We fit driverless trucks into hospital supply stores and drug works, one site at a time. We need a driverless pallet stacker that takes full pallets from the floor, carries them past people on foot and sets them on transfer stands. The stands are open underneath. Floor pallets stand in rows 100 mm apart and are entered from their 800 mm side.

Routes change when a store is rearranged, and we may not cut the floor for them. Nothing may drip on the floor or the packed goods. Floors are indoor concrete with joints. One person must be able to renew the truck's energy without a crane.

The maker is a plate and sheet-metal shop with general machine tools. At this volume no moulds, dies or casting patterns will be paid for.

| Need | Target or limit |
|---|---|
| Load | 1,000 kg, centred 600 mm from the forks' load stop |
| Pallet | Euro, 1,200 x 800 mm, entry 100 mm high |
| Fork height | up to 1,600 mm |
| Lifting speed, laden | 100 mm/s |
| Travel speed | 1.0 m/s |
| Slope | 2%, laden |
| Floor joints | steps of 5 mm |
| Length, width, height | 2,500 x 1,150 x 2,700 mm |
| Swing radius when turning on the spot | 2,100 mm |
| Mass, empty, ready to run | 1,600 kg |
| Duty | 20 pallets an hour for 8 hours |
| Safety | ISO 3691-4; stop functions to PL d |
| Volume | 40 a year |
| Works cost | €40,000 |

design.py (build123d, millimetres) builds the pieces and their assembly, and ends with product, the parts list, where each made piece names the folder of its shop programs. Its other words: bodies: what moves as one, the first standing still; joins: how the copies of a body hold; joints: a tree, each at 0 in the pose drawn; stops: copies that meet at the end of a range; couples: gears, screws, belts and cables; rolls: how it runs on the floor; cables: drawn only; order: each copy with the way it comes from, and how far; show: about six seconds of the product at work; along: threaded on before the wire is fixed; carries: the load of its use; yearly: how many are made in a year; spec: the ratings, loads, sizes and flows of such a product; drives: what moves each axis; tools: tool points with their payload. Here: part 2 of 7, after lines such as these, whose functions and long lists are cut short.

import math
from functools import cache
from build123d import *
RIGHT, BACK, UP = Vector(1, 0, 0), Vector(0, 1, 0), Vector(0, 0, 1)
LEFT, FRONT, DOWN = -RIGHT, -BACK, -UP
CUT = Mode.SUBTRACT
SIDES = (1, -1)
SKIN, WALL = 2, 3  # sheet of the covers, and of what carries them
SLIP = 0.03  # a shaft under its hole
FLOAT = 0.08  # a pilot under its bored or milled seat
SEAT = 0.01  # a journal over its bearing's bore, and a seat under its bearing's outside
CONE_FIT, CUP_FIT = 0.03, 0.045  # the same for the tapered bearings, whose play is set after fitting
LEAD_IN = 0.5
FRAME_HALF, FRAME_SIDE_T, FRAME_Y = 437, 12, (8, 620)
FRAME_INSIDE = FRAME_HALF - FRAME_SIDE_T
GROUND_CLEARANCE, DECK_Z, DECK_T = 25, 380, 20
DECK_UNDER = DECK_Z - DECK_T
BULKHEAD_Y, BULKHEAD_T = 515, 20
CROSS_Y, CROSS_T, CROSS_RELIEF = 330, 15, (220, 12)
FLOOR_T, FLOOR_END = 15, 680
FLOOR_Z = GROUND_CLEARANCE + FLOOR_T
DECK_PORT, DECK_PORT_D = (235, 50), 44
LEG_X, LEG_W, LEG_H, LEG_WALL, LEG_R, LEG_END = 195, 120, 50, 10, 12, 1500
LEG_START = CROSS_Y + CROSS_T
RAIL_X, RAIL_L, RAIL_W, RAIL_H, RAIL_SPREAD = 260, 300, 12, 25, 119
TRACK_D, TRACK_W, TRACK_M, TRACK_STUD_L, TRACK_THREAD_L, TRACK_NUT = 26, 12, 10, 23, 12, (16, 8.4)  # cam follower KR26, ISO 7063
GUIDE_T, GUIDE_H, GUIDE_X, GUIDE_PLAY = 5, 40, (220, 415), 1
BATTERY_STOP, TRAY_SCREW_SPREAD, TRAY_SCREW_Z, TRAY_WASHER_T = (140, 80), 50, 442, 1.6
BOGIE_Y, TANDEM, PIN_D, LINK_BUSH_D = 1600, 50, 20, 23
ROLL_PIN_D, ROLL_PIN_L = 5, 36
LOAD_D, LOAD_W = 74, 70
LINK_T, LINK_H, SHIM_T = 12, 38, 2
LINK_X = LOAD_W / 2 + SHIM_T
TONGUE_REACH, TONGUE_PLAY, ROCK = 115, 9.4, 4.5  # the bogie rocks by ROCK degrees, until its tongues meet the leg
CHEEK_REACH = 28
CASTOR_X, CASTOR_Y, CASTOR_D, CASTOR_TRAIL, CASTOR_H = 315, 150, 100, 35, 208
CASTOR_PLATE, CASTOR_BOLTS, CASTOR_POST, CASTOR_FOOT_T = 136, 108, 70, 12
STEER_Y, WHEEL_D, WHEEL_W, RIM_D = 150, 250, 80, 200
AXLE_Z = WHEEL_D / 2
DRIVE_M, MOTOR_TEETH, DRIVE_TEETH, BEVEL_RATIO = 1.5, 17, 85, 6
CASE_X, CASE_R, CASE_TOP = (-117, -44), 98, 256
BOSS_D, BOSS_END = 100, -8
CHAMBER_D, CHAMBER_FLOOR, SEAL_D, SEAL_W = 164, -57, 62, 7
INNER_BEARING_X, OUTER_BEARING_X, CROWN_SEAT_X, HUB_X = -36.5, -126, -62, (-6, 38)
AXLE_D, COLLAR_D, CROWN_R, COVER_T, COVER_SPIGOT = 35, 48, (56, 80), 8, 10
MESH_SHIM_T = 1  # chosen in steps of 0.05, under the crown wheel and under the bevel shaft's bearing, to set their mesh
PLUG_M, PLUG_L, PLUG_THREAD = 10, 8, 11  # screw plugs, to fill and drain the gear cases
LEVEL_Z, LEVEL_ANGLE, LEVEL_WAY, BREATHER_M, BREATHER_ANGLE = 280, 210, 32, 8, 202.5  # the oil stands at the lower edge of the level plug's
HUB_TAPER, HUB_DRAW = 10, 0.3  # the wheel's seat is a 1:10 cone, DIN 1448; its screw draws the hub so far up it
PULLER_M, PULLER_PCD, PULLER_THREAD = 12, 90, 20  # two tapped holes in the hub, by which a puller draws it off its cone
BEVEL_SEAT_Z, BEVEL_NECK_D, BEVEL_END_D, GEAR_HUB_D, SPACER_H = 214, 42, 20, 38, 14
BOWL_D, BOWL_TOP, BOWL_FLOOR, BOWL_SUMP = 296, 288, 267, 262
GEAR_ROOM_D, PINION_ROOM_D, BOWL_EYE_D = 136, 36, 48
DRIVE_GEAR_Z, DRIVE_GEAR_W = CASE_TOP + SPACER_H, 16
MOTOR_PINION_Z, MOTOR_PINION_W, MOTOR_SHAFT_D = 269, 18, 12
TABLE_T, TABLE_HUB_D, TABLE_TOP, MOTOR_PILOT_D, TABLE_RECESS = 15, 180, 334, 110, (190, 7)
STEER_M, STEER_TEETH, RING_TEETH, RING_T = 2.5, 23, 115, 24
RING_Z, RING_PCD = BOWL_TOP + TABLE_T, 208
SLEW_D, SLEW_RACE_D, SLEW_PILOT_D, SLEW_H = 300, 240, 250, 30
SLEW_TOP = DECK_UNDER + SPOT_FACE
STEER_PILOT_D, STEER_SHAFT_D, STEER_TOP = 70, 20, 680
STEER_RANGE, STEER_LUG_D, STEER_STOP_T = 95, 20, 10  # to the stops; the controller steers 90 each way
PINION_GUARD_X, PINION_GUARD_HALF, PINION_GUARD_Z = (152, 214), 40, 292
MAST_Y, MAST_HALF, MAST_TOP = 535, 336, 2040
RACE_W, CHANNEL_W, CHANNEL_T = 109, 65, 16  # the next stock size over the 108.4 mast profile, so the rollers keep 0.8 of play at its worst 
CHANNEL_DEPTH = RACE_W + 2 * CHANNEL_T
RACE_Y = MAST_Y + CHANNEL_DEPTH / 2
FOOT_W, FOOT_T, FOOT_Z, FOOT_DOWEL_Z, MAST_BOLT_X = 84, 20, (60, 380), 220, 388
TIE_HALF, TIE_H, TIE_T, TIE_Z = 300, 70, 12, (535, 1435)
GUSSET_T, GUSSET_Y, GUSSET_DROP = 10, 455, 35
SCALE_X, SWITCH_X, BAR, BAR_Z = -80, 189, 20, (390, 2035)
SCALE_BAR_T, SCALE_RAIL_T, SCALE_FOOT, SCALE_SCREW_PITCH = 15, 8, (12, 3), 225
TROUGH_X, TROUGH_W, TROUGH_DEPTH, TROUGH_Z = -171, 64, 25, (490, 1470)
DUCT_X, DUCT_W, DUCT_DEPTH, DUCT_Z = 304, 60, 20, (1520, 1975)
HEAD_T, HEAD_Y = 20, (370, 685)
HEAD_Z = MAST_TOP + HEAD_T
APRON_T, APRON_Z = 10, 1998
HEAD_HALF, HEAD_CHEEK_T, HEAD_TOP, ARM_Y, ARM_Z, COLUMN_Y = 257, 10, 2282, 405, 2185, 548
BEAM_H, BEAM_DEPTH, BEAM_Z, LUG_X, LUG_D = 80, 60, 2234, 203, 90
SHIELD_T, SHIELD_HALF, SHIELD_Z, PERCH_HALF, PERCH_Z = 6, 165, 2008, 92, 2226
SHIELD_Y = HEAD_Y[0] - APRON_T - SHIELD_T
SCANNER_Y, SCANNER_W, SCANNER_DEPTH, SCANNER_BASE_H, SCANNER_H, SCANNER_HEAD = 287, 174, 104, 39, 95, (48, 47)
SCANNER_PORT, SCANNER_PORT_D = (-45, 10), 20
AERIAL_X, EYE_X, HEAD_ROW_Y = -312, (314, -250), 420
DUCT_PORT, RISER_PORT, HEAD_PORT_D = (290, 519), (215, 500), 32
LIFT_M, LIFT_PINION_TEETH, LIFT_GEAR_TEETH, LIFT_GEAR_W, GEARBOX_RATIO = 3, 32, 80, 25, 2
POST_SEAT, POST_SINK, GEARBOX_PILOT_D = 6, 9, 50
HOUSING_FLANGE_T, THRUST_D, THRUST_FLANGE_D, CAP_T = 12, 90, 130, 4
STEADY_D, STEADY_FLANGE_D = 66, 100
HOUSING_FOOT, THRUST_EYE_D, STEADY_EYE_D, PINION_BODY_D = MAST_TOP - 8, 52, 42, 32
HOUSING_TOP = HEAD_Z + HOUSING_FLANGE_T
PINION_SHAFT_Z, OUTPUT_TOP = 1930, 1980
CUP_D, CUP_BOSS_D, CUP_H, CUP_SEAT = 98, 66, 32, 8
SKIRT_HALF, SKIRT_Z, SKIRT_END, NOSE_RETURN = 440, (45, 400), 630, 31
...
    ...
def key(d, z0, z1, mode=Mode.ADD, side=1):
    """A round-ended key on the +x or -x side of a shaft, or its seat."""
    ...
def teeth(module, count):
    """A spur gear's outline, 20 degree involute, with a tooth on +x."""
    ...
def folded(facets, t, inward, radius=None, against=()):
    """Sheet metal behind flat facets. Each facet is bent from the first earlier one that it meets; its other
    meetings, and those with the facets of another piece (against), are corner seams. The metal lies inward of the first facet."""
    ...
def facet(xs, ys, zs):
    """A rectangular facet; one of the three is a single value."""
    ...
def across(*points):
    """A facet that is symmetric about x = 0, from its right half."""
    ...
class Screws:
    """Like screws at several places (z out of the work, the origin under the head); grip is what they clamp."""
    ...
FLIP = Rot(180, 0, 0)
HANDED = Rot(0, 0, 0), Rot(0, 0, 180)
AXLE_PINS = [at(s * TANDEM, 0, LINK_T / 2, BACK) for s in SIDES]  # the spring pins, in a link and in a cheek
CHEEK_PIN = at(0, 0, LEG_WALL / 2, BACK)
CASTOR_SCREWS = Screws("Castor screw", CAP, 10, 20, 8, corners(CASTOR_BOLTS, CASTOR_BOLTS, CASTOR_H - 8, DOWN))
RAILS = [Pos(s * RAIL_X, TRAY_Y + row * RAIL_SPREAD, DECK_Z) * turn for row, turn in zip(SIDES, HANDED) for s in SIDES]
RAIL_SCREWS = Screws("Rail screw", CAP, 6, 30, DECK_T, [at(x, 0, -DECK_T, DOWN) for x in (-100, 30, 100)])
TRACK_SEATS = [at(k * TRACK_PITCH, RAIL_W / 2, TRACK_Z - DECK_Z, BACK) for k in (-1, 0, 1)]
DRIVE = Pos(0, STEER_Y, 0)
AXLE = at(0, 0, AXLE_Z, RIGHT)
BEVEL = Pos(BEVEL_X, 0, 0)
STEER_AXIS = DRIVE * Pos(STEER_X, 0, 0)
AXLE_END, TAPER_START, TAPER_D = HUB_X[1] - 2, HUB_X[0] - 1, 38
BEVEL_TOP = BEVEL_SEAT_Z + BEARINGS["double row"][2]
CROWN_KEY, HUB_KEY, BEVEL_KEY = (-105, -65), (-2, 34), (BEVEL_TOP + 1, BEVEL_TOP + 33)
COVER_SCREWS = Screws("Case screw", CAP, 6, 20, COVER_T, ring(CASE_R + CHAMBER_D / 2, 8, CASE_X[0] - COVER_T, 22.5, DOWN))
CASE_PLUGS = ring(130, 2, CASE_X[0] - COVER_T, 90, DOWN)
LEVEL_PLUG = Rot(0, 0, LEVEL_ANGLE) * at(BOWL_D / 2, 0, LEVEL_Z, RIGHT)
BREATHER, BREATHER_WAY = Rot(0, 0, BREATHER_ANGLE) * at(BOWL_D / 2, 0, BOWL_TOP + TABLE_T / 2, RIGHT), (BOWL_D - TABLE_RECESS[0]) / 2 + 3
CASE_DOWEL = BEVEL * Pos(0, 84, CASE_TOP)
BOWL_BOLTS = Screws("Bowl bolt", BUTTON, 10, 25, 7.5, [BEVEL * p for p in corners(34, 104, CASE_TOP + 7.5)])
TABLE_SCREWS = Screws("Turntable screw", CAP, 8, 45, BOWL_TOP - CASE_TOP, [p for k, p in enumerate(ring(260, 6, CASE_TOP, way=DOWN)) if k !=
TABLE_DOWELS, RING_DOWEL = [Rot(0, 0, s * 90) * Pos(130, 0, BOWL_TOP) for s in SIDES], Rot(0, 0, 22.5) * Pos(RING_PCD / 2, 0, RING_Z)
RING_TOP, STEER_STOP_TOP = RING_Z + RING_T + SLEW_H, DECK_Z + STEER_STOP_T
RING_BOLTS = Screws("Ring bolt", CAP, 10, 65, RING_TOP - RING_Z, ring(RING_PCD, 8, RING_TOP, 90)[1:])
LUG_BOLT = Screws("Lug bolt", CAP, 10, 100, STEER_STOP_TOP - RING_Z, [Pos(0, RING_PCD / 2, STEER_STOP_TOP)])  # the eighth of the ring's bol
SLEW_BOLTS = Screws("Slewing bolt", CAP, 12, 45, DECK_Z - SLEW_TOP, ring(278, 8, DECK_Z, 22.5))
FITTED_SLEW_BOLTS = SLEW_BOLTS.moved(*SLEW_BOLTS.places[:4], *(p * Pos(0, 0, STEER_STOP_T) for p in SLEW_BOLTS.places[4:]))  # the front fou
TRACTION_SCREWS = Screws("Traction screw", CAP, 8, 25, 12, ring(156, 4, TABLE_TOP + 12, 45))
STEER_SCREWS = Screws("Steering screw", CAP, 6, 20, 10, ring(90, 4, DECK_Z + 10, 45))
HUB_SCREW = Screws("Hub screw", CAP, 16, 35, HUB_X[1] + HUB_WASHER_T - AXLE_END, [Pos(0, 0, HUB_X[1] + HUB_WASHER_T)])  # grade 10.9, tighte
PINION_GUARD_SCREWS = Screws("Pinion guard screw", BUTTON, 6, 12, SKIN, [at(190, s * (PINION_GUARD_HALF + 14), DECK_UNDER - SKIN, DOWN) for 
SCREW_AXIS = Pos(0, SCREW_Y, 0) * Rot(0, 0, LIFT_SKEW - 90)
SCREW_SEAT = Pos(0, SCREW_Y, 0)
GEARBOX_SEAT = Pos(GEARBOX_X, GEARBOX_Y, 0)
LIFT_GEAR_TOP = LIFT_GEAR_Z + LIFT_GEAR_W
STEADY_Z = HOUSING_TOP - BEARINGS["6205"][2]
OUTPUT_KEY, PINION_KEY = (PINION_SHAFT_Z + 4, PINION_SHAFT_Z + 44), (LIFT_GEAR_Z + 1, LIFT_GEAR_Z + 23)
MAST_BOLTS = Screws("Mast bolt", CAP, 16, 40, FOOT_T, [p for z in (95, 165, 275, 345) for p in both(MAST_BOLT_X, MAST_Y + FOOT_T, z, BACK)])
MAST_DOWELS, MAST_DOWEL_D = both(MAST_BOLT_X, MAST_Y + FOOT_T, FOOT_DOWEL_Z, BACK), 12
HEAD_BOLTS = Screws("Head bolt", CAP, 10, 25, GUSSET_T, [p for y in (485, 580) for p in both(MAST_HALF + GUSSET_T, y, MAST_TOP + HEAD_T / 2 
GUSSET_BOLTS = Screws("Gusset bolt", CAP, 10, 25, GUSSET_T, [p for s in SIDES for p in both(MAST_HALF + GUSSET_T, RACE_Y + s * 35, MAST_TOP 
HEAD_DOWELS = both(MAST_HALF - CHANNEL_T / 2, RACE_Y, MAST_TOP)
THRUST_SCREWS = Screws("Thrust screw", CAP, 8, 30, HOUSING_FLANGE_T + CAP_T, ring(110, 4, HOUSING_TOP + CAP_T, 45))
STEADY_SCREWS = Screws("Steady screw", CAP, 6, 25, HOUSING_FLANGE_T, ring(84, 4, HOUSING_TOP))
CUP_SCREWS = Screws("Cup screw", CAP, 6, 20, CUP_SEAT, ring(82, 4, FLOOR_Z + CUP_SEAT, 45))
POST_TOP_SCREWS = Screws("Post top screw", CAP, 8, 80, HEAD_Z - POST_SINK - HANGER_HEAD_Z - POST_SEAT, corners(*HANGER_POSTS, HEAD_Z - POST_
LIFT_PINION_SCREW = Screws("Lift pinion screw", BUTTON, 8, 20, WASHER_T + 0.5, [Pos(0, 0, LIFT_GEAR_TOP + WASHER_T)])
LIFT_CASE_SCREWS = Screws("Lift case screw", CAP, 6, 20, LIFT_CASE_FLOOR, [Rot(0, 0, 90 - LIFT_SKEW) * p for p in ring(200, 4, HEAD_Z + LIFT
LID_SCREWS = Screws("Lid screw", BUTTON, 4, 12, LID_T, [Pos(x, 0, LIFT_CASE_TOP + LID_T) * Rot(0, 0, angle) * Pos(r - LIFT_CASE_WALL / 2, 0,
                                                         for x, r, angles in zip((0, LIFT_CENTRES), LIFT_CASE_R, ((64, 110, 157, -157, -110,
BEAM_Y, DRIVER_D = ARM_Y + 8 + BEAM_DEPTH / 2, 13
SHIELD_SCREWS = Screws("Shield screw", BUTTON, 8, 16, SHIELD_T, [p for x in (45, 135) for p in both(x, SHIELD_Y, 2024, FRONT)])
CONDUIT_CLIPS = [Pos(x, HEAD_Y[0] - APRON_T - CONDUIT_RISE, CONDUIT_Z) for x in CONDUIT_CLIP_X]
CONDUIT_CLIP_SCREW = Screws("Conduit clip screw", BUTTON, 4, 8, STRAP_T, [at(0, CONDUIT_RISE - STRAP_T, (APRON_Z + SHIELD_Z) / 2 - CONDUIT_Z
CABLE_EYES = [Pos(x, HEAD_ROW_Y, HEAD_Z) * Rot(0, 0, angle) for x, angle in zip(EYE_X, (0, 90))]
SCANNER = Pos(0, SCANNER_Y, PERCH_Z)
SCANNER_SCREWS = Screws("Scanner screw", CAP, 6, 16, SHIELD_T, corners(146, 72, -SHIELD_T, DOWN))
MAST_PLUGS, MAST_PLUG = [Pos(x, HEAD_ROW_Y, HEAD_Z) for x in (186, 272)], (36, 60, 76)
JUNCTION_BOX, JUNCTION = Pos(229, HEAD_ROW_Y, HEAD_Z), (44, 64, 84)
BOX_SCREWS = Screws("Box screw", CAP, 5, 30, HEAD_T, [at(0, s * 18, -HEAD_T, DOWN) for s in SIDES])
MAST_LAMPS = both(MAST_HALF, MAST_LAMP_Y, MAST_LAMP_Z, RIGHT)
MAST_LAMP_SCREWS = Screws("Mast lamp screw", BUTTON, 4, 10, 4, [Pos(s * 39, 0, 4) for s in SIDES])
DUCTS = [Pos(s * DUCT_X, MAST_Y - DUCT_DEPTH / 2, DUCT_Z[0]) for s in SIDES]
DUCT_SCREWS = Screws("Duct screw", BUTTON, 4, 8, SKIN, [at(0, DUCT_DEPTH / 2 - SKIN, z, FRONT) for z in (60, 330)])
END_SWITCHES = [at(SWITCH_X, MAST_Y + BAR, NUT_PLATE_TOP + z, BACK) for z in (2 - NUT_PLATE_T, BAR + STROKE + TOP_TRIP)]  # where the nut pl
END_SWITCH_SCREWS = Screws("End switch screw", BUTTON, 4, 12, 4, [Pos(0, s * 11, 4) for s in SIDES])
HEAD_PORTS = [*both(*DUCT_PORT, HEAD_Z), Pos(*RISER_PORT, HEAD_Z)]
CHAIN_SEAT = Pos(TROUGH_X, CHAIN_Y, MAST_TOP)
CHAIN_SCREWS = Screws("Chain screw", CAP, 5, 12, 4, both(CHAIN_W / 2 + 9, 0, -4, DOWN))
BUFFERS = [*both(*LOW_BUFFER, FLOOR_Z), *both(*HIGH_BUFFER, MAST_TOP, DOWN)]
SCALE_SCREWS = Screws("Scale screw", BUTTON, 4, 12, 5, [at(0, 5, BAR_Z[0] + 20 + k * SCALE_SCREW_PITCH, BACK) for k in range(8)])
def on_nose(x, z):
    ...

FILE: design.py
NOSE_EYES, STAY_EYES = on_nose(NOSE_EYE_X, NOSE_EYE_Z), on_nose(STAY_X, STAY_Z)
NOSE_EYE_SCREWS = Screws("Nose sensor screw", BUTTON, 4, 10, WALL, [Pos(s * 30, 0, 0) for s in SIDES])
SAFETY_SCREWS = Screws("Safety scanner screw", CAP, 6, 12, WALL, [p for z in (212, 255) for p in both(SAFETY_HALF + WALL, -27, z, RIGHT)])
NOSE_SCREWS = Screws("Nose screw", BUTTON, 6, 12, WALL, [p for z in (66, 290, 362) for p in both(SKIRT_HALF, NOSE_SCREW_Y, z, RIGHT)])
SKIRT_SCREWS = Screws("Skirt screw", BUTTON, 6, 12, WALL, [p for y in (62, 595) for p in both(SKIRT_HALF, y, 335, RIGHT)])
EDGE_SCREWS = Screws("Edge rail screw", BUTTON, 6, 16, 2 * WALL, [p for y in (90, 290, 576) for p in both(SKIRT_HALF + WALL, y, EDGE_Z, RIGHT)])
HINGE_SCREWS = Screws("Hinge screw", BUTTON, 6, 16, LEAF_T + WALL, [p for z in (152, 190) for p in both(SKIRT_HALF + LEAF_T, NOSE_SCREW_Y, z, RIGHT)])
BUMPER_SWITCHES = [p * turn for p, turn in zip(both(FRAME_INSIDE, ROPE_SWITCH_Y, STAY_Z, LEFT), HANDED)]
ROPE_ROD = at(ROPE_SWITCH[0] / 2, 0, FRAME_INSIDE - STAY_X, RIGHT)
BUMPER_SWITCH_SCREWS = Screws("Bumper switch screw", CAP, 4, 60, ROPE_SWITCH[2], [Pos(s * 20, 0, ROPE_SWITCH[2]) for s in SIDES])
BAND_ENDS = [Pos(BAND_HALF, BAND_END, BAND_Z), Pos(-BAND_HALF, BAND_END, BAND_Z) * Rot(0, 180, 0)]
CLAMP_SCREWS = Screws("Clamp screw", BUTTON, 5, 16, SKIN + BAND_T, [at(SKIN, -30, s * 30, RIGHT) for s in SIDES])
ARM_SCREWS = Screws("Bumper arm screw", BUTTON, 5, 8, WALL, [at(-25, -WALL, s * 22, FRONT) for s in SIDES])
STAY_SEATS, STAY_WASHER_T = [Pos(0, BAND_NOSE + CROWN_RADIUS, BAND_Z) * Rot(0, 0, s * STAY_ANGLE) * at(0, -CROWN_RADIUS, 0, FRONT) for s in SIDES], 1.6
STAY_SCREWS = Screws("Stay screw", BUTTON, 6, 40, BAND_T + STAY_WASHER_T, [p * Pos(0, 0, STAY_WASHER_T) for p in STAY_SEATS])
STAY_NUTS = [p * FLIP * Pos(0, 0, z) for z in (0, STAY_NUT[1] + STAY_ADJUST) for p in STAY_SCREWS.mouths()]  # the first two clamp the band, the others lock the eyes
STAY_ENDS = [p * Pos(0, 0, STAY_NUT[1]) for p in STAY_NUTS[2:]]
GROMMETS = both(SKIRT_HALF, *EDGE_PORT, RIGHT)

# Cabinet
SLOPE_WAY = Vector(0, KNEE_Z - WAIST_Z, FACE_Y)
BROW_WAY = Vector(0, BROW_Z - HOOD_Z[0], CORNER_Y - FACE_Y)


def slope_y(z):
    return FACE_Y * (z - KNEE_Z) / (WAIST_Z - KNEE_Z)


def roof_z(y):
    return HOOD_Z[0] + (HOOD_Z[1] - HOOD_Z[0]) * (y - CORNER_Y) / (CABINET_END - CORNER_Y)


def on_corner(z):
    return both((FACE_HALF + CABINET_HALF) / 2, (FACE_Y + CORNER_Y) / 2, z, RIGHT + FRONT)


WINDOWS = both(WINDOW_X, slope_y(WINDOW_Z), WINDOW_Z, SLOPE_WAY)
WINDOW_SCREWS = Screws("Window screw", BUTTON, 4, 10, 4, [Pos(s * (WINDOW[0] / 2 - 5), 0, 4) for s in SIDES])
LAMPS, STOPS = on_corner(LAMP_Z), on_corner(STOP_Z)
LAMP_SCREWS = Screws("Lamp screw", BUTTON, 4, 12, 6, [Pos(0, s * (LAMP[1] / 2 - 6), 6) for s in SIDES])
STOP_SCREWS = Screws("Stop plate screw", BUTTON, 4, 8, SKIN, corners(STOP_PLATE[0] - 14, STOP_PLATE[1] - 14, SKIN))
PANEL_SEAT = at(PANEL_X, FACE_Y, PANEL_Z, FRONT)
PANEL_SCREWS = Screws("Panel screw", BUTTON, 4, 8, SKIN, [Pos(x, s * (PANEL[1] / 2 - 7), SKIN) for x in (7 - PANEL[0] / 2, START_X - PANEL_X - 25, PANEL[0] / 2 - 7) for s in SIDES])
DISPLAY_SEAT, KEY_SEAT, START_SEAT = (Pos(x - PANEL_X, 0, SKIN) for x in (DISPLAY_X, KEY_X, START_X))
DISPLAY_SCREWS = Screws("Display screw", BUTTON, 3, 10, 5, corners(DISPLAY[0] - 10, DISPLAY[1] - 10, 5))
KEYPADS = [Pos(x, 0, 5) for x in (64, 126)]
NAME_SEAT = at(0, (FACE_Y + CORNER_Y) / 2, (BROW_Z + HOOD_Z[0]) / 2, BROW_WAY)
LOCK_SEAT, HANDLE_SEAT = at(0, FACE_Y, LOCK_Z, FRONT), at(0, FACE_Y, HANDLE_Z, FRONT)
BLANK_SEAT = at(BLANK_X, FACE_Y, PANEL_Z, FRONT)
HOOD_GUIDES = both(CABINET_HALF - SKIN, HOOD_GUIDE_Y, HOOD_GUIDE_Z, RIGHT)
HOOD_GUIDE_SCREW = Screws("Hood guide screw", BUTTON, 5, 8, SKIN, [Pos(0, 0, SKIN)])
HANDLE_SCREWS = Screws("Handle screw", BUTTON, 5, 12, SKIN, [at(s * HANDLE_SPAN / 2, 0, -SKIN, DOWN) for s in SIDES])
PENDANT_SEAT = at(PENDANT_PLUG[0], POCKET_BACK, PENDANT_PLUG[1], FRONT)
POCKET_SCREWS = Screws("Pocket screw", BUTTON, 5, 8, SKIN, both(197, slope_y(1081), 1081, SLOPE_WAY))
COVER_SIDE_SCREWS = Screws("Cover side screw", BUTTON, 5, 8, SKIN, [p for z in (435, 650, 865) for p in both(COVER_HALF, 154, z, RIGHT)])
BRACKETS = [Pos(s * 320, SKIN, DECK_Z) for s in SIDES]
COVER_FRONT_SCREWS = Screws("Cover front screw", BUTTON, 5, 8, SKIN, [at(0, -SKIN, z, FRONT) for z in (55, 80)])
BRACKET_SCREWS = Screws("Bracket screw", CAP, 6, 12, WALL, [Pos(s * 12, 26, WALL) for s in SIDES])
POST_DECK_SCREWS = Screws("Post deck screw", CAP, 8, 20, WALL, [p for y in (163, 197) for p in both(388, y, DECK_Z + WALL)])
POST_SHELF_SCREWS = Screws("Post shelf screw", BUTTON, 6, 12, WALL, [p for y in (163, 197) for p in both(392, y, SHELF_TOP)])
WALL_SCREWS = Screws("Wall screw", BUTTON, 6, 12, WALL, [at(x, WALL_Y, z, FRONT) for x in (-235, 0, 235) for z in TIE_Z])
SHELF_SCREWS = Screws("Shelf screw", BUTTON, 6, 12, WALL, [at(x, WALL_Y - WALL, SHELF_Z + 36, FRONT) for x in (-365, -170, 225)])
CONSOLE_SCREWS = Screws("Console screw", BUTTON, 5, 8, SKIN, [p for y in (162, 495) for p in both(CABINET_HALF, y, SHELF_Z + 42, RIGHT)])
HOOD_SCREWS = Screws("Hood screw", BUTTON, 5, 8, WALL, both(368, CABINET_END, HOOD_Z[1] - 22, BACK))
MAST_GUARDS = [Pos(CABINET_HALF, CABINET_END, sum(MAST_GUARD_Z) / 2), Pos(-CABINET_HALF, CABINET_END, sum(MAST_GUARD_Z) / 2) * Rot(0, 180, 0)]
MAST_GUARD_SCREWS = Screws("Mast guard screw", BUTTON, 5, 8, WALL, [at(-22, -WALL, z, FRONT) for z in (-500, 0, 500)])
DOORS = both(DOOR_X, DOOR_Y, TRAY_Z, RIGHT)
LATCH_SEAT = Pos(0, LATCH_Z - TRAY_Z, 0)
LATCH_DEPTH = DOOR_X - TRAY_HALF - TRAY_END_T
LATCH_SCREW = Screws("Latch screw", CAP, 6, 25, 16, [Pos(0, 0, 16 - LATCH_DEPTH)])
MAGNETS = both(20, 0, -LATCH_DEPTH, DOWN)
DOOR_RAILS = [Pos(s * DOOR_RAIL_X, sum(DOOR_RAIL_Y) / 2, SHELF_Z) * turn for s, turn in zip(SIDES, (Rot(0, 180, 0), FLIP))]
DOOR_RAIL_SCREWS = Screws("Door rail screw", BUTTON, 5, 8, WALL, [Pos(15, s * 129, WALL) for s in SIDES])
BATTERY_STOP_SEAT = Pos(-TRAY_HALF - TRAY_END_T, DOOR_Y, DECK_Z)
TRAY_WASHERS = [BATTERY_STOP_SEAT * at(-TRAY_END_T, s * TRAY_SCREW_SPREAD, TRAY_SCREW_Z - DECK_Z, LEFT) for s in SIDES]
TRAY_SCREWS = Screws("Tray screw", CAP, 8, 20, TRAY_END_T + TRAY_WASHER_T, [p * Pos(0, 0, TRAY_WASHER_T) for p in TRAY_WASHERS])
PEGS = [p for s in SIDES for p in both(PEG_X, DOOR_Y + s * PEG_SPREAD, TRAY_Z)]
CELL_ROWS = [Pos((k - (ROWS - 1) / 2) * CELL[0], TRAY_Y, TRAY_Z) for k in range(ROWS)]
PLUG_SEAT, HORN_SEAT = at(322, POST_Y[0], PLUG_Z, FRONT), at(-345, POST_Y[0], HORN_Z, FRONT)
LEAD_GUIDE = at(POST_X, PARTITION_SCREW_Y, sum(LEAD_Z) / 2, RIGHT)
LEAD_GUIDE_H = LEAD_Z[1] - LEAD_Z[0] + LEAD_ROOM + 2 * WALL
LEAD_GUIDE_SCREWS = Screws("Lead guide screw", BUTTON, 5, 12, 2 * WALL, [Pos(0, s * 28, WALL) for s in SIDES])
PARTITION_SCREWS = Screws("Partition screw", BUTTON, 5, 10, WALL, [p for z in (745, 960, 1175) for p in both(POST_X, PARTITION_SCREW_Y, z, RIGHT)])
PLUG_SCREWS = Screws("Socket screw", CAP, 6, 45, 36, [Pos(0, s * 25, 36) for s in SIDES])
HORN_SCREWS = Screws("Horn screw", BUTTON, 5, 10, 3, [Pos(0, s * 52, 3) for s in SIDES])


# Electrics
def ears(size):
    """Places for two screws through the ends of a unit's base."""
    return [Pos(0, s * (size[1] / 2 - 7), 4) for s in SIDES]


CONTROLLERS = [Pos(x, BACK_ROW, SHELF_TOP) for x in CONTROLLER_X.values()]
CONVERTER_SEAT, RADIO_SEAT = (Pos(x, BACK_ROW, SHELF_TOP) for x in (CONVERTER_X, RADIO_X))
COMPUTER_SEAT, SAFETY_SEAT, CONTACTOR_SEAT, FUSE_SEAT = (Pos(x, FRONT_ROW, SHELF_TOP) for x in (COMPUTER_X, SAFETY_UNIT_X, CONTACTOR_X, FUSE_X))
SHELF_UNITS = [*((p, CONTROLLER) for p in CONTROLLERS), (CONVERTER_SEAT, CONVERTER), (COMPUTER_SEAT, COMPUTER), (RADIO_SEAT, RADIO), (CONTACTOR_SEAT, CONTACTOR), (FUSE_SEAT, FUSE),
               (SAFETY_SEAT, SAFETY_UNIT)]
UNIT_SCREWS = Screws("Unit screw", BUTTON, 5, 10, 4, [seat * p for seat, size in SHELF_UNITS for p in ears(size)])
CABLE_CLAMP = Pos(0, SHELF_Y + CLIP[1] / 2, CLIP_Z)
CABLE_CLAMP_SCREWS = Screws("Cable clamp screw", BUTTON, 5, 16, WALL, both(CLIP[0] / 2 - 8, -CLIP[1] / 2 - WALL, 0, FRONT))
SLOTS = [Pos(x, SLOT_ROW, SHELF_TOP) for x, _ in SHELF_SLOTS]
BOARD_SEAT = Pos(BOARD_X, FRONT_ROW, SHELF_Z + STANDOFF_H)
BOARD_SCREWS = Screws("Board screw", CAP, 3, 6, BOARD_T, [*corners(*BOARD_HOLES, BOARD_T), *(Pos(0, s * 28, BOARD_T) for s in SIDES)])
STANDOFFS, STANDOFF_D = [BOARD_SEAT * p * Pos(0, 0, -STANDOFF_H) for p in BOARD_SCREWS.mouths()], 4.2


# ---------------------------------------------------------------- frame


def make_deck():
    """Its seats are milled in the bare plate. No seam comes within 55 of the slewing bearing's, by which it is bolted to the welding jig."""
    with BuildPart() as deck:
        pad(symmetric((FRAME_INSIDE - 30, 0), (FRAME_INSIDE, 30), (FRAME_INSIDE, BULKHEAD_Y)), -DECK_T, Plane.XY.offset(DECK_Z))
        bore([DRIVE * Pos(0, 0, DECK_Z)], SLEW_PILOT_D, DECK_T)
        rod(SLEW_D + 4, DECK_UNDER, SLEW_TOP, [DRIVE], CUT)
        bore([STEER_AXIS * Pos(0, 0, DECK_Z)], STEER_PILOT_D, DECK_T)
        bore(both(*DECK_PORT, DECK_Z), DECK_PORT_D, DECK_T)
        SLEW_BOLTS.on(DRIVE).clear()
        RAIL_SCREWS.on(*RAILS).clear()
        for screws in (STEER_SCREWS.on(STEER_AXIS), PINION_GUARD_SCREWS.on(DRIVE), POST_DECK_SCREWS, BRACKET_SCREWS.on(*BRACKETS)):
            screws.tap(DECK_T)
    return deck.part


def make_frame_side():
    seat = Pos(FRAME_INSIDE, 0, 0)
    with BuildPart() as side:
        block((0, FRAME_SIDE_T), FRAME_Y, (GROUND_CLEARANCE, DECK_Z))
        for screws in (NOSE_SCREWS, SKIRT_SCREWS, EDGE_SCREWS, HINGE_SCREWS, BUMPER_SWITCH_SCREWS.on(BUMPER_SWITCHES[0])):
            screws.seen_from(seat).tap(FRAME_SIDE_T)
        bore([at(FRAME_SIDE_T, *EDGE_PORT, RIGHT)], PORT_D, FRAME_SIDE_T)
    return side.part


def make_bulkhead():
    """The legs pass through it, and the mast is bolted to its back."""
    inner, outer = span(LEG_X, LEG_W + 0.4)
    low, high = GROUND_CLEARANCE, GROUND_CLEARANCE + LEG_H
    with BuildPart() as bulkhead:
        pad(symmetric((inner, low), (inner, high, LEG_R - 1), (outer, high, LEG_R - 1), (outer, low), (FRAME_INSIDE, low), (FRAME_INSIDE, DECK_Z)), BULKHEAD_T, Plane.XZ)
        MAST_BOLTS.seen_from(Pos(0, MAST_Y, 0)).tap(BULKHEAD_T)
        bore(both(MAST_BOLT_X, 0, FOOT_DOWEL_Z, BACK), MAST_DOWEL_D, BULKHEAD_T)
    return bulkhead.part


def make_cross_plate():
    with BuildPart() as plate:
        block(span(0, 2 * FRAME_INSIDE), (0, CROSS_T), (GROUND_CLEARANCE, DECK_UNDER))
        window([at(0, 0, 200, FRONT)], 200, 160, CROSS_T, 30)
        window([at(0, 0, DECK_UNDER, FRONT)], CROSS_RELIEF[0], 2 * CROSS_RELIEF[1], CROSS_T, 10)  # breaks the seam behind the slewing bearing's seat
        bore(both(LEG_X, 0, GROUND_CLEARANCE + LEG_H / 2, FRONT), 16, CROSS_T)  # vents of the legs
    return plate.part


def make_floor_plate():
    seat = Pos(0, MAST_Y, FLOOR_Z)
    with BuildPart() as plate:
        block(span(0, 2 * LEG_X - LEG_W), (0, FLOOR_END - MAST_Y), (-FLOOR_T, 0))
        CUP_SCREWS.on(SCREW_SEAT).seen_from(seat).tap(FLOOR_T)
        bore([seat.inverse() * p for p in BUFFERS[:2]], 8, FLOOR_T)
    return plate.part


def make_mast_seat():
    with BuildPart() as seat:
        block(span(0, FRAME_INSIDE - LEG_X - LEG_W / 2), (0, FLOOR_END - MAST_Y), (-FLOOR_T, 0))
    return seat.part


def box_section(w, h, wall, radius):
    with BuildSketch() as sketch:
        RectangleRounded(w, h, radius)
        RectangleRounded(w - 2 * wall, h - 2 * wall, radius - wall, mode=CUT)
    return sketch.sketch


def make_leg():
    with BuildPart() as leg:
        pad(box_section(LEG_W, LEG_H, LEG_WALL, LEG_R), LEG_START - LEG_END, Plane.XZ)
    return leg.part


def make_leg_cheek():
    low, high = GROUND_CLEARANCE - LOAD_D / 2, GROUND_CLEARANCE + LEG_H - LOAD_D / 2
    root, belly = LEG_END - BOGIE_Y, -22
    with BuildPart() as cheek:
        pad(outline((root, low), (root / 2, low), (-CHEEK_REACH, belly), (CHEEK_REACH, belly, 10), (CHEEK_REACH, high, 20), (root, high)), LEG_WALL)
        bore([Pos(0, 0, LEG_WALL)], PIN_D, LEG_WALL)
        rod(ROLL_PIN_D, belly, high, [CHEEK_PIN], CUT)
    return cheek.part


def make_battery_rail():
    """The rollers' shanks sit in reamed holes, with their nuts behind; it is screwed to the deck from below."""
    with BuildPart() as rail:
        block(span(0, RAIL_L), span(0, RAIL_W), (0, RAIL_H))
        bore(TRACK_SEATS, TRACK_M, RAIL_W)
        RAIL_SCREWS.tap()
    return rail.part


def make_battery_guide():
    """Keeps the tray straight on its rollers; it is welded from the tray's side only."""
    inner, outer = GUIDE_X
    with BuildPart() as guide:
        pad(outline((inner, 0), (outer, 0), (outer, GUIDE_H, 8), (inner, GUIDE_H, 8)), GUIDE_T, Plane.XZ.offset(-GUIDE_T / 2))
    return guide.part


def make_battery_stop():
    """The tray rolls in from the right, 3 above the rails all the way, and two screws draw its end against this; it stays on its rollers."""
    half, high = BATTERY_STOP[0] / 2, BATTERY_STOP[1]
    with BuildPart() as stop:
        pad(symmetric((half, 0), (half, high, 8)), -TRAY_END_T, Plane.YZ)
        bore([BATTERY_STOP_SEAT.inverse() * p for p in TRAY_WASHERS], TRAY_SCREWS.m + 3, TRAY_END_T)  # wide, for the scatter of two weldments
    return stop.part


def make_castor_post():
    with BuildPart() as post:
        pad(box_section(CASTOR_POST, CASTOR_POST, 5, 8), DECK_UNDER - CASTOR_H - CASTOR_FOOT_T)
    return post.part


def make_castor_foot():
    with BuildPart() as foot:
        pad(rounded(CASTOR_PLATE, CASTOR_PLATE, 10), CASTOR_FOOT_T)
        CASTOR_SCREWS.seen_from(Pos(0, 0, CASTOR_H)).tap(CASTOR_FOOT_T)
        bore([Pos(0, 0, CASTOR_FOOT_T)], 16, CASTOR_FOOT_T)  # vent of the post
    return foot.part


# ---------------------------------------------------------------- load wheels

TONGUE_Y = tuple(GROUND_CLEARANCE - LOAD_D / 2 + z for z in (LEG_WALL + TONGUE_PLAY, LEG_H - LEG_WALL - TONGUE_PLAY))


def make_bogie_link():
    """Its tongue reaches into the leg, whose walls stop the bogie's rocking."""
    half, (low, high) = LINK_H / 2, TONGUE_Y
    with BuildPart() as link:
        pad(outline((TANDEM + half, -half, half - 1), (TANDEM + half, half, half - 1), (0, half), (-TANDEM, high), (-TONGUE_REACH, high), (-TONGUE_REACH, low),
                    (-TANDEM - 2 * half, low), (-TANDEM - half, -half, 10)), LINK_T)
        bore([Pos(s * TANDEM, 0, LINK_T) for s in SIDES], PIN_D, LINK_T)
        bore([Pos(0, 0, LINK_T)], LINK_BUSH_D, LINK_T)
        rod(ROLL_PIN_D, -half, half, AXLE_PINS, CUT)
    return link.part


def pinned_axle(half, plate):
    """A slip fit in the two plates that carry it; with its spring pins knocked out, it is pushed out by hand."""
    with BuildPart() as axle:
        turned((0, -half), (PIN_D - SLIP, -half, 1), (PIN_D - SLIP, half, 1), (0, half))
        rod(ROLL_PIN_D, -PIN_D, PIN_D, [at(0, 0, s * (half - plate / 2), BACK) for s in SIDES], CUT)
    return axle.part


def make_bogie_pin():
    return pinned_axle(LEG_W / 2, LEG_WALL)


def make_load_axle():
    return pinned_axle(LINK_X + LINK_T, LINK_T)


def make_load_spacer():
    return spacer(PIN_D, 27, LOAD_W - 2 * BEARINGS["6204"][2])


# ---------------------------------------------------------------- drive unit


def make_gear_case():
    """Case and bowl hold one bath of gear oil, which covers the bevel set and its bearings; their joints have flange sealant.
    The case is filled through its cover, and the bowl topped up through its level plug."""
    outer, wide = tight_seat("30208"), BEARINGS["30208"][2]
    top = BEVEL * Pos(0, 0, CASE_TOP)
    with BuildPart() as case:
        with BuildSketch(Plane.YZ.offset(CASE_X[0])):
            with Locations((0, AXLE_Z)):
                Circle(CASE_R)
                Rectangle(2 * CASE_R, CASE_TOP - AXLE_Z, align=(Align.CENTER, Align.MIN))
        extrude(amount=CASE_X[1] - CASE_X[0])
        rod(BOSS_D, CASE_X[1], BOSS_END, [AXLE])
        shoulder = INNER_BEARING_X + wide
        turned((0, CASE_X[0]), (CHAMBER_D + 2, CASE_X[0]), (CHAMBER_D, CASE_X[0] + 1), (CHAMBER_D, CHAMBER_FLOOR), (outer, CHAMBER_FLOOR), (outer, shoulder),
               (SEAL_D, shoulder), (SEAL_D, BOSS_END - LEAD_IN), (SEAL_D + 2 * LEAD_IN, BOSS_END), (0, BOSS_END), on=AXLE, mode=CUT)
        seat, depth = tight_seat("double row"), BEVEL_SEAT_Z - MESH_SHIM_T - CASE_TOP
        turned((0, 0), (seat + 2 * LEAD_IN, 0), (seat, -LEAD_IN), (seat, depth), (0, depth), on=top, mode=CUT)
        bore([top], BEVEL_NECK_D, CASE_TOP - AXLE_Z - CROWN_R[1] + 2)
        COVER_SCREWS.on(AXLE).tap()
        BOWL_BOLTS.tap()
        blind_reamed([CASE_DOWEL], DOWEL_D, DOWEL_L / 2)
    return case.part


CASE_RING_D, CASE_RING_CORD = CHAMBER_D - 5, 3

def make_case_cover():
    """Its flange is faced to suit, which sets the end play of the axle's two tapered bearings."""
    outer = tight_seat("30206")
    face, inside, back = CASE_X[0], CASE_X[0] + COVER_SPIGOT, CASE_X[0] - COVER_T
    spigot = CHAMBER_D - 2 * SLIP
    with BuildPart() as cover:
        turned((0, back - 9), (84, back - 9, 1), (84, back), (2 * CASE_R, back, 1), (2 * CASE_R, face), (spigot, face), (spigot, face + 3), (CASE_RING_D, face + 3),
               (CASE_RING_D, face + 7), (spigot, face + 7), (spigot, inside, 1), (outer, inside, LEAD_IN), (outer, OUTER_BEARING_X), (50, OUTER_BEARING_X),
               (50, OUTER_BEARING_X - 2), (0, OUTER_BEARING_X - 2))
        COVER_SCREWS.clear()
        bore(CASE_PLUGS, PLUG_M, COVER_T + COVER_SPIGOT)
    return cover.part


def taper(x):
    """The diameter of the wheel's seat."""
    return BEARINGS["30208"][0] + CONE_FIT - (x - TAPER_START) / HUB_TAPER


def make_drive_axle():
    small, _, wide = BEARINGS["30206"]
    large, fit, step = BEARINGS["30208"][0] + CONE_FIT, AXLE_D - SLIP, OUTER_BEARING_X + wide + 0.5
    collar = CROWN_SEAT_X + MESH_SHIM_T
    with BuildPart() as axle:
        turned((0, OUTER_BEARING_X), (small + CONE_FIT, OUTER_BEARING_X, 1), (small + CONE_FIT, step), (fit, step, LEAD_IN), (fit, collar), (COLLAR_D, collar, LEAD_IN),
               (COLLAR_D, INNER_BEARING_X, LEAD_IN), (large, INNER_BEARING_X), (large, TAPER_START), (taper(AXLE_END), AXLE_END, 1), (0, AXLE_END))
        for side in SIDES:
            key(AXLE_D, *CROWN_KEY, CUT, side)
            key(TAPER_D, *HUB_KEY, CUT, side)
        HUB_SCREW.tap()
    return axle.part


def make_wheel_hub():
    """Its cone carries the wheel's load and torque by friction; the keys only stand by."""
    half, rim, dish, (inner, outer) = WHEEL_W / 2, RIM_D - 2 * SLIP, BOSS_D + 8, HUB_X
    width, _, deep = KEYS[TAPER_D]
    with BuildPart() as hub:
        turned((dish, -half, 1), (rim, -half, 1), (rim, half, 1), (150, half, 1), (150, outer), (taper(outer + HUB_DRAW), outer, LEAD_IN), (taper(inner + HUB_DRAW), inner, LEAD_IN), (dish, inner))
        block(span(0, TAPER_D + 2 * deep), span(0, width), HUB_X, CUT)
        blind_thread(ring(PULLER_PCD, 2, outer, 90), PULLER_M, PULLER_THREAD)
    return hub.part


def make_gear_bowl():
    """Both spur gears dip 6 into the oil."""
    top = Pos(0, 0, BOWL_TOP)
    with BuildPart() as bowl:
        turned((0, CASE_TOP), (BOWL_D, CASE_TOP, 1), (BOWL_D, BOWL_TOP, LEAD_IN), (0, BOWL_TOP))
        bore([BEVEL * top], GEAR_ROOM_D, BOWL_TOP - BOWL_FLOOR)
        bore([BEVEL * top], BOWL_EYE_D, BOWL_TOP - CASE_TOP)
        bore([top], PINION_ROOM_D, BOWL_TOP - BOWL_SUMP)
        BOWL_BOLTS.clear()
        BOWL_BOLTS.sink(20, BOWL_TOP - CASE_TOP - BOWL_BOLTS.grip)
        TABLE_SCREWS.clear()
        bore([TABLE_DOWELS[0], CASE_DOWEL * Pos(0, 0, BOWL_TOP - CASE_TOP)], DOWEL_D, BOWL_TOP - CASE_TOP)
        bore([TABLE_DOWELS[1]], DIAMOND_SHANK_D, BOWL_TOP - CASE_TOP)
        blind_thread([LEVEL_PLUG], PLUG_M, PLUG_THREAD, LEVEL_WAY)
    return bowl.part


def make_turntable():
    hub, pilot, (recess, deep) = TABLE_HUB_D - 2 * SLIP, TABLE_TOP - 5, TABLE_RECESS
    with BuildPart() as table:
        turned((PINION_ROOM_D, BOWL_TOP + deep, LEAD_IN), (recess, BOWL_TOP + deep), (recess, BOWL_TOP, LEAD_IN), (BOWL_D, BOWL_TOP, LEAD_IN), (BOWL_D, RING_Z, 1), (hub, RING_Z), (hub, TABLE_TOP, 1),
               (MOTOR_PILOT_D, TABLE_TOP, LEAD_IN), (MOTOR_PILOT_D, pilot), (PINION_ROOM_D, pilot, LEAD_IN))
        for screws in (TABLE_SCREWS, RING_BOLTS, LUG_BOLT):
            screws.tap(TABLE_T)
        TRACTION_SCREWS.tap()
        rod(DOWEL_D, 0, TABLE_T, TABLE_DOWELS, CUT)
        bore([RING_DOWEL], DOWEL_D, TABLE_T)
        blind_thread([BREATHER], BREATHER_M, PLUG_THREAD, BREATHER_WAY)
    return table.part


def make_ring_gear():
    seat = Pos(0, 0, RING_Z)
    with BuildPart() as gear:
        pad(teeth(STEER_M, RING_TEETH), RING_T)
        turned((0, 0), (TABLE_HUB_D + 2, 0), (TABLE_HUB_D, 1), (TABLE_HUB_D, RING_T - 1), (TABLE_HUB_D + 2, RING_T), (0, RING_T), mode=CUT)
        for screws in (RING_BOLTS, LUG_BOLT):
            screws.seen_from(seat).clear()
        rod(DOWEL_D, 0, RING_T, [seat.inverse() * RING_DOWEL], CUT)
    return gear.part


def make_steering_lug():
    bolt, length = CLEARANCE[LUG_BOLT.m], STEER_STOP_TOP - RING_TOP
    with BuildPart() as lug:
        turned((bolt, 0), (STEER_LUG_D, 0, LEAD_IN), (STEER_LUG_D, length, LEAD_IN), (bolt, length))
    return lug.part


def make_steering_stop():
    """The lug meets its two ends, so that the drive unit can't wind up its leads."""
    angle = math.radians(STEER_RANGE - 90) + math.asin(STEER_LUG_D / RING_PCD)
    face = 118 * math.cos(angle), -118 * math.sin(angle)
    with BuildPart() as stop:
        with BuildSketch(Plane.XY.offset(DECK_Z)):
            Circle(SLEW_D / 2 + 6)
            Circle(TABLE_HUB_D / 2 + 2, mode=CUT)
            add(outline((0, 0), face, (160, -63), (160, 1 - STEER_Y), (-160, 1 - STEER_Y), (-160, -63), (-face[0], face[1])), mode=Mode.INTERSECT)
        extrude(amount=STEER_STOP_T)
        FITTED_SLEW_BOLTS.clear()
    return stop.part


def spur_gear(module, count, width, shaft):
    with BuildPart() as gear:
        pad(teeth(module, count), width)
        keyed_bore(shaft, 0, width)
    return gear.part


def make_motor_pinion():
    return spur_gear(DRIVE_M, MOTOR_TEETH, MOTOR_PINION_W, MOTOR_SHAFT_D)


def make_drive_gear():
    """Its hub reaches down to the bevel shaft's bearing, and clamps the inner rings."""
    foot = BEVEL_TOP - DRIVE_GEAR_Z
    with BuildPart() as gear:
        pad(teeth(DRIVE_M, DRIVE_TEETH), DRIVE_GEAR_W)
        turned((0, foot), (GEAR_HUB_D, foot, 2.5), (GEAR_HUB_D, 0), (0, 0))
        keyed_bore(BEVEL_END_D, foot, DRIVE_GEAR_W, twin=True)
    return gear.part


def make_steering_pinion():
    return spur_gear(STEER_M, STEER_TEETH, RING_T, STEER_SHAFT_D)


def make_pinion_guard():
    """Keeps a hand out of the steering gears' nip."""
    xs, ys, top = PINION_GUARD_X, span(0, 2 * PINION_GUARD_HALF), DECK_UNDER - SKIN
    feet = [facet((xs[0] + 8, xs[1] - 6), (y, y + math.copysign(24, y)), top) for y in ys]
    with BuildPart() as guard:
        folded([facet(xs, ys, PINION_GUARD_Z), *(facet(xs, y, (PINION_GUARD_Z, top)) for y in ys), facet(xs[1], ys, (PINION_GUARD_Z, top - 4)), *feet], SKIN, UP)
        PINION_GUARD_SCREWS.clear()
    return guard.part


def spacer(shaft, outside, length=SPACER_H):
    with BuildPart() as part:
        sleeve(shaft + 0.2, outside, 0, length)
    return part.part


def make_bearing_spacer():
    """Centres the bowl on the bevel shaft's bore, and is faced to suit the shim, so that the bowl clamps the bearing."""
    seat, pilot, top = tight_seat("double row") - SLIP, BOWL_EYE_D - SLIP, CASE_TOP + 8
    with BuildPart() as part:
        turned((BEVEL_NECK_D, BEVEL_TOP, 0.3), (seat, BEVEL_TOP, LEAD_IN), (seat, CASE_TOP), (pilot, CASE_TOP), (pilot, top, 1), (BEVEL_NECK_D, top, 0.3))
    return part.part


# ---------------------------------------------------------------- mast

UPRIGHT = Pos(MAST_HALF, RACE_Y, 0)


def make_right_upright():
    """The welded mast is straightened until a gauge roller of 108.2 runs through both raceways."""
    half = CHANNEL_DEPTH / 2
    with BuildPart() as channel:
        block((-CHANNEL_W, 0), (-half, half), (FLOOR_Z, MAST_TOP))
        block((-CHANNEL_W, -CHANNEL_T), (CHANNEL_T - half, half - CHANNEL_T), (FLOOR_Z, MAST_TOP), CUT)
        MAST_LAMP_SCREWS.on(MAST_LAMPS[0]).seen_from(UPRIGHT).tap()
        DUCT_SCREWS.on(DUCTS[0]).seen_from(UPRIGHT).tap()
        GUSSET_BOLTS.seen_from(UPRIGHT).tap(CHANNEL_T)
        blind_reamed([UPRIGHT.inverse() * HEAD_DOWELS[0]], DOWEL_D, DOWEL_L / 2)
    return channel.part


def make_left_upright():
    return mirror(make_right_upright(), Plane.YZ)


MAST_FEET = [Pos(MAST_HALF, MAST_Y, FOOT_DOWEL_Z), Pos(-MAST_HALF, MAST_Y, FOOT_DOWEL_Z) * Rot(0, 180, 0)]


def make_mast_foot():
    half = (FOOT_Z[1] - FOOT_Z[0]) / 2
    with BuildPart() as foot:
        pad(outline((0, -half), (FOOT_W, -half, 10), (FOOT_W, half, 10), (0, half)), -FOOT_T, Plane.XZ)
        MAST_BOLTS.seen_from(MAST_FEET[0]).clear()
        bore([MAST_FEET[0].inverse() * MAST_DOWELS[0]], MAST_DOWEL_D, FOOT_T)
    return foot.part


def make_mast_tie():
    with BuildPart() as tie:
        block(span(0, 2 * TIE_HALF), (-TIE_T, 0), span(0, TIE_H))
        WALL_SCREWS.seen_from(Pos(0, MAST_Y, TIE_Z[0])).tap(TIE_T)
    return tie.part


def make_head_gusset():
    end, low, high = MAST_Y + CHANNEL_DEPTH - 8, MAST_TOP - GUSSET_DROP, HEAD_Z + 6
    with BuildPart() as gusset:
        pad(outline((GUSSET_Y, MAST_TOP - 12), (MAST_Y, low), (end, low, 5), (end, high, 5), (GUSSET_Y, high, 5)), GUSSET_T, Plane.YZ)
        for screws in (HEAD_BOLTS, GUSSET_BOLTS):
            screws.seen_from(Pos(MAST_HALF, 0, 0)).clear()
    return gusset.part


def make_scale_bar():
    with BuildPart() as bar:
        block(span(0, BAR), (0, SCALE_BAR_T), BAR_Z)
        SCALE_SCREWS.on(Pos(0, SCALE_BAR_T, 0)).tap(SCALE_BAR_T)
    return bar.part


def make_switch_bar():
    with BuildPart() as bar:
        block(span(0, BAR), (0, BAR), BAR_Z)
        END_SWITCH_SCREWS.on(*END_SWITCHES).seen_from(Pos(SWITCH_X, MAST_Y, 0)).tap(BAR)
    return bar.part


def make_chain_trough():
    xs = span(0, TROUGH_W)
    with BuildPart() as trough:
        folded([facet(xs, 0, TROUGH_Z), *(facet(x, (0, TROUGH_DEPTH), TROUGH_Z) for x in xs)], WALL, BACK)
    return trough.part


def make_cable_duct():
    with BuildPart() as duct:
        block(span(0, DUCT_W), span(0, DUCT_DEPTH), (0, DUCT_Z[1] - DUCT_Z[0]))
        block(span(0, DUCT_W - 2 * SKIN), span(0, DUCT_DEPTH - 2 * SKIN), (0, DUCT_Z[1] - DUCT_Z[0]), CUT)
        DUCT_SCREWS.clear()
        DUCT_SCREWS.sink(9, DUCT_DEPTH)
    return duct.part


def make_head_plate():
    top = Pos(0, 0, HEAD_Z)
    with BuildPart() as plate:
        block(span(0, 2 * MAST_HALF), HEAD_Y, (MAST_TOP, HEAD_Z))
        bore([SCREW_SEAT * top], THRUST_D, HEAD_T)
        bore([GEARBOX_SEAT * top], STEADY_D, HEAD_T)
        POST_TOP_SCREWS.on(GEARBOX_SEAT).clear()
        POST_TOP_SCREWS.on(GEARBOX_SEAT).sink(15, POST_SINK)
        rod(DOWEL_D, 0, HEAD_T, HEAD_DOWELS, CUT)
        BOX_SCREWS.on(*MAST_PLUGS, JUNCTION_BOX).clear()
        for screws in (THRUST_SCREWS.on(SCREW_SEAT), STEADY_SCREWS.on(GEARBOX_SEAT), LIFT_CASE_SCREWS.on(SCREW_AXIS), CHAIN_SCREWS.on(CHAIN_SEAT)):
            screws.tap(HEAD_T)
        HEAD_BOLTS.tap()
        bore(BUFFERS[2:], 8, HEAD_T)
        bore([Pos(AERIAL_X, HEAD_ROW_Y, HEAD_Z), *CABLE_EYES], 10, HEAD_T)
        bore(HEAD_PORTS, HEAD_PORT_D, HEAD_T)
    return plate.part


def make_head_apron():
    with BuildPart() as apron:
        block(span(0, 2 * MAST_HALF), (-APRON_T, 0), (APRON_Z, HEAD_Z))
        for screws in (SHIELD_SCREWS, CONDUIT_CLIP_SCREW.on(*CONDUIT_CLIPS)):
            screws.seen_from(Pos(0, HEAD_Y[0], 0)).tap(APRON_T)
    return apron.part


def make_head_cheek():
    with BuildPart() as cheek:
        pad(outline((COLUMN_Y, HEAD_Z), (HEAD_Y[1], HEAD_Z), (HEAD_Y[1], HEAD_TOP + 4, 5), (ARM_Y, HEAD_TOP, 5), (ARM_Y, ARM_Z, 5), (COLUMN_Y, ARM_Z, 10)), HEAD_CHEEK_T, Plane.YZ)
        bore([at(0, BEAM_Y, BEAM_Z, LEFT)], 10, HEAD_CHEEK_T)  # vent of the beam
    return cheek.part


def make_head_beam():
    """A driver reaches the screws under it through its holes."""
    half = HEAD_HALF - HEAD_CHEEK_T
    screws = [p.position for s in (STEADY_SCREWS.on(GEARBOX_SEAT), LIFT_PINION_SCREW.on(GEARBOX_SEAT), LID_SCREWS.on(SCREW_AXIS)) for p in s.places]
    with BuildPart() as beam:
        pad(box_section(BEAM_DEPTH, BEAM_H, 4, 8), 2 * half, Plane.YZ.offset(-half))
        bore([Pos(p.X, p.Y - BEAM_Y, BEAM_H / 2) for p in screws if abs(p.Y - BEAM_Y) < BEAM_DEPTH / 2], DRIVER_D, BEAM_H)
    return beam.part


def make_lifting_lug():
    with BuildPart() as lug:
        with BuildSketch(Plane.XZ):
            SlotOverall(LUG_D, 60, rotation=90)
            with Locations((0, 24)):
                Circle(9, mode=CUT)
        extrude(amount=-HEAD_CHEEK_T)
    return lug.part


def make_scanner_shield():
    """Hides the gears, and carries the navigation scanner on its forward flange."""
    y, neck = SHIELD_Y + SHIELD_T, PERCH_HALF + 13
    with BuildPart() as shield:
        folded([across((SHIELD_HALF, y, SHIELD_Z), (SHIELD_HALF, y, 2130), (neck, y, 2195), (neck, y, PERCH_Z)),
                facet(span(0, 2 * PERCH_HALF), (SCANNER_Y - SCANNER_DEPTH / 2 - 3, y), PERCH_Z)], SHIELD_T, FRONT, 8)
        SHIELD_SCREWS.clear()
        SCANNER_SCREWS.on(SCANNER).clear()
        bore([SCANNER * Pos(*SCANNER_PORT, 0)], SCANNER_PORT_D, SHIELD_T)
    return shield.part


# ---------------------------------------------------------------- lift drive


def flanged_housing(body, flange, seat, depth, eye):
    foot, neck = HOUSING_FOOT - HOUSING_TOP, body - FLOAT
    turned((eye, foot, LEAD_IN), (neck, foot, 1), (neck, -HOUSING_FLANGE_T), (flange, -HOUSING_FLANGE_T, LEAD_IN), (flange, 0, LEAD_IN), (seat, 0, LEAD_IN), (seat, -depth), (eye, -depth))


def make_thrust_housing():
    _, outer, wide = BEARINGS["7206"]
    with BuildPart() as housing:
        flanged_housing(THRUST_D, THRUST_FLANGE_D, outer + SEAT, 2 * wide, THRUST_EYE_D)
        THRUST_SCREWS.seen_from(Pos(0, 0, HOUSING_TOP)).clear()
    return housing.part


def make_thrust_cap():
    with BuildPart() as cap:
        with BuildSketch():
            Circle(THRUST_FLANGE_D / 2)
            Circle(26, mode=CUT)
        extrude(amount=CAP_T)
        THRUST_SCREWS.seen_from(Pos(0, 0, HOUSING_TOP)).clear()
    return cap.part


def make_steady_housing():
    _, outer, wide = BEARINGS["6205"]
    with BuildPart() as housing:
        flanged_housing(STEADY_D, STEADY_FLANGE_D, outer - SEAT, wide, STEADY_EYE_D)
        STEADY_SCREWS.seen_from(Pos(0, 0, HOUSING_TOP)).clear()
    return housing.part


def make_drip_cup():
    outer = BEARINGS["6205"][1] + SLIP
    with BuildPart() as cup:
        turned((0, 0), (CUP_D, 0, LEAD_IN), (CUP_D, CUP_SEAT, LEAD_IN), (CUP_BOSS_D, CUP_SEAT), (CUP_BOSS_D, CUP_H, 1), (outer, CUP_H, 1), (outer, CUP_SEAT), (42, CUP_SEAT), (42, 4), (0, 4))
        CUP_SCREWS.seen_from(Pos(0, 0, FLOOR_Z)).clear()
    return cup.part


def make_pinion_shaft():
    small, large, top = 20 - SLIP, BEARINGS["6205"][0], LIFT_GEAR_TOP - 0.5
    with BuildPart() as shaft:
        turned((0, PINION_SHAFT_Z), (small, PINION_SHAFT_Z, 1), (small, OUTPUT_TOP + 1), (PINION_BODY_D, OUTPUT_TOP + 1, LEAD_IN), (PINION_BODY_D, STEADY_Z, LEAD_IN), (large + SEAT, STEADY_Z),
               (large + SEAT, HOUSING_TOP), (large - SLIP, HOUSING_TOP + 1), (large - SLIP, top, LEAD_IN), (0, top))
        key(20, *OUTPUT_KEY, CUT)
        key(large, *PINION_KEY, CUT)
        LIFT_PINION_SCREW.tap()
    return shaft.part


def make_lift_pinion():
    return spur_gear(LIFT_M, LIFT_PINION_TEETH, LIFT_GEAR_W, BEARINGS["6205"][0])
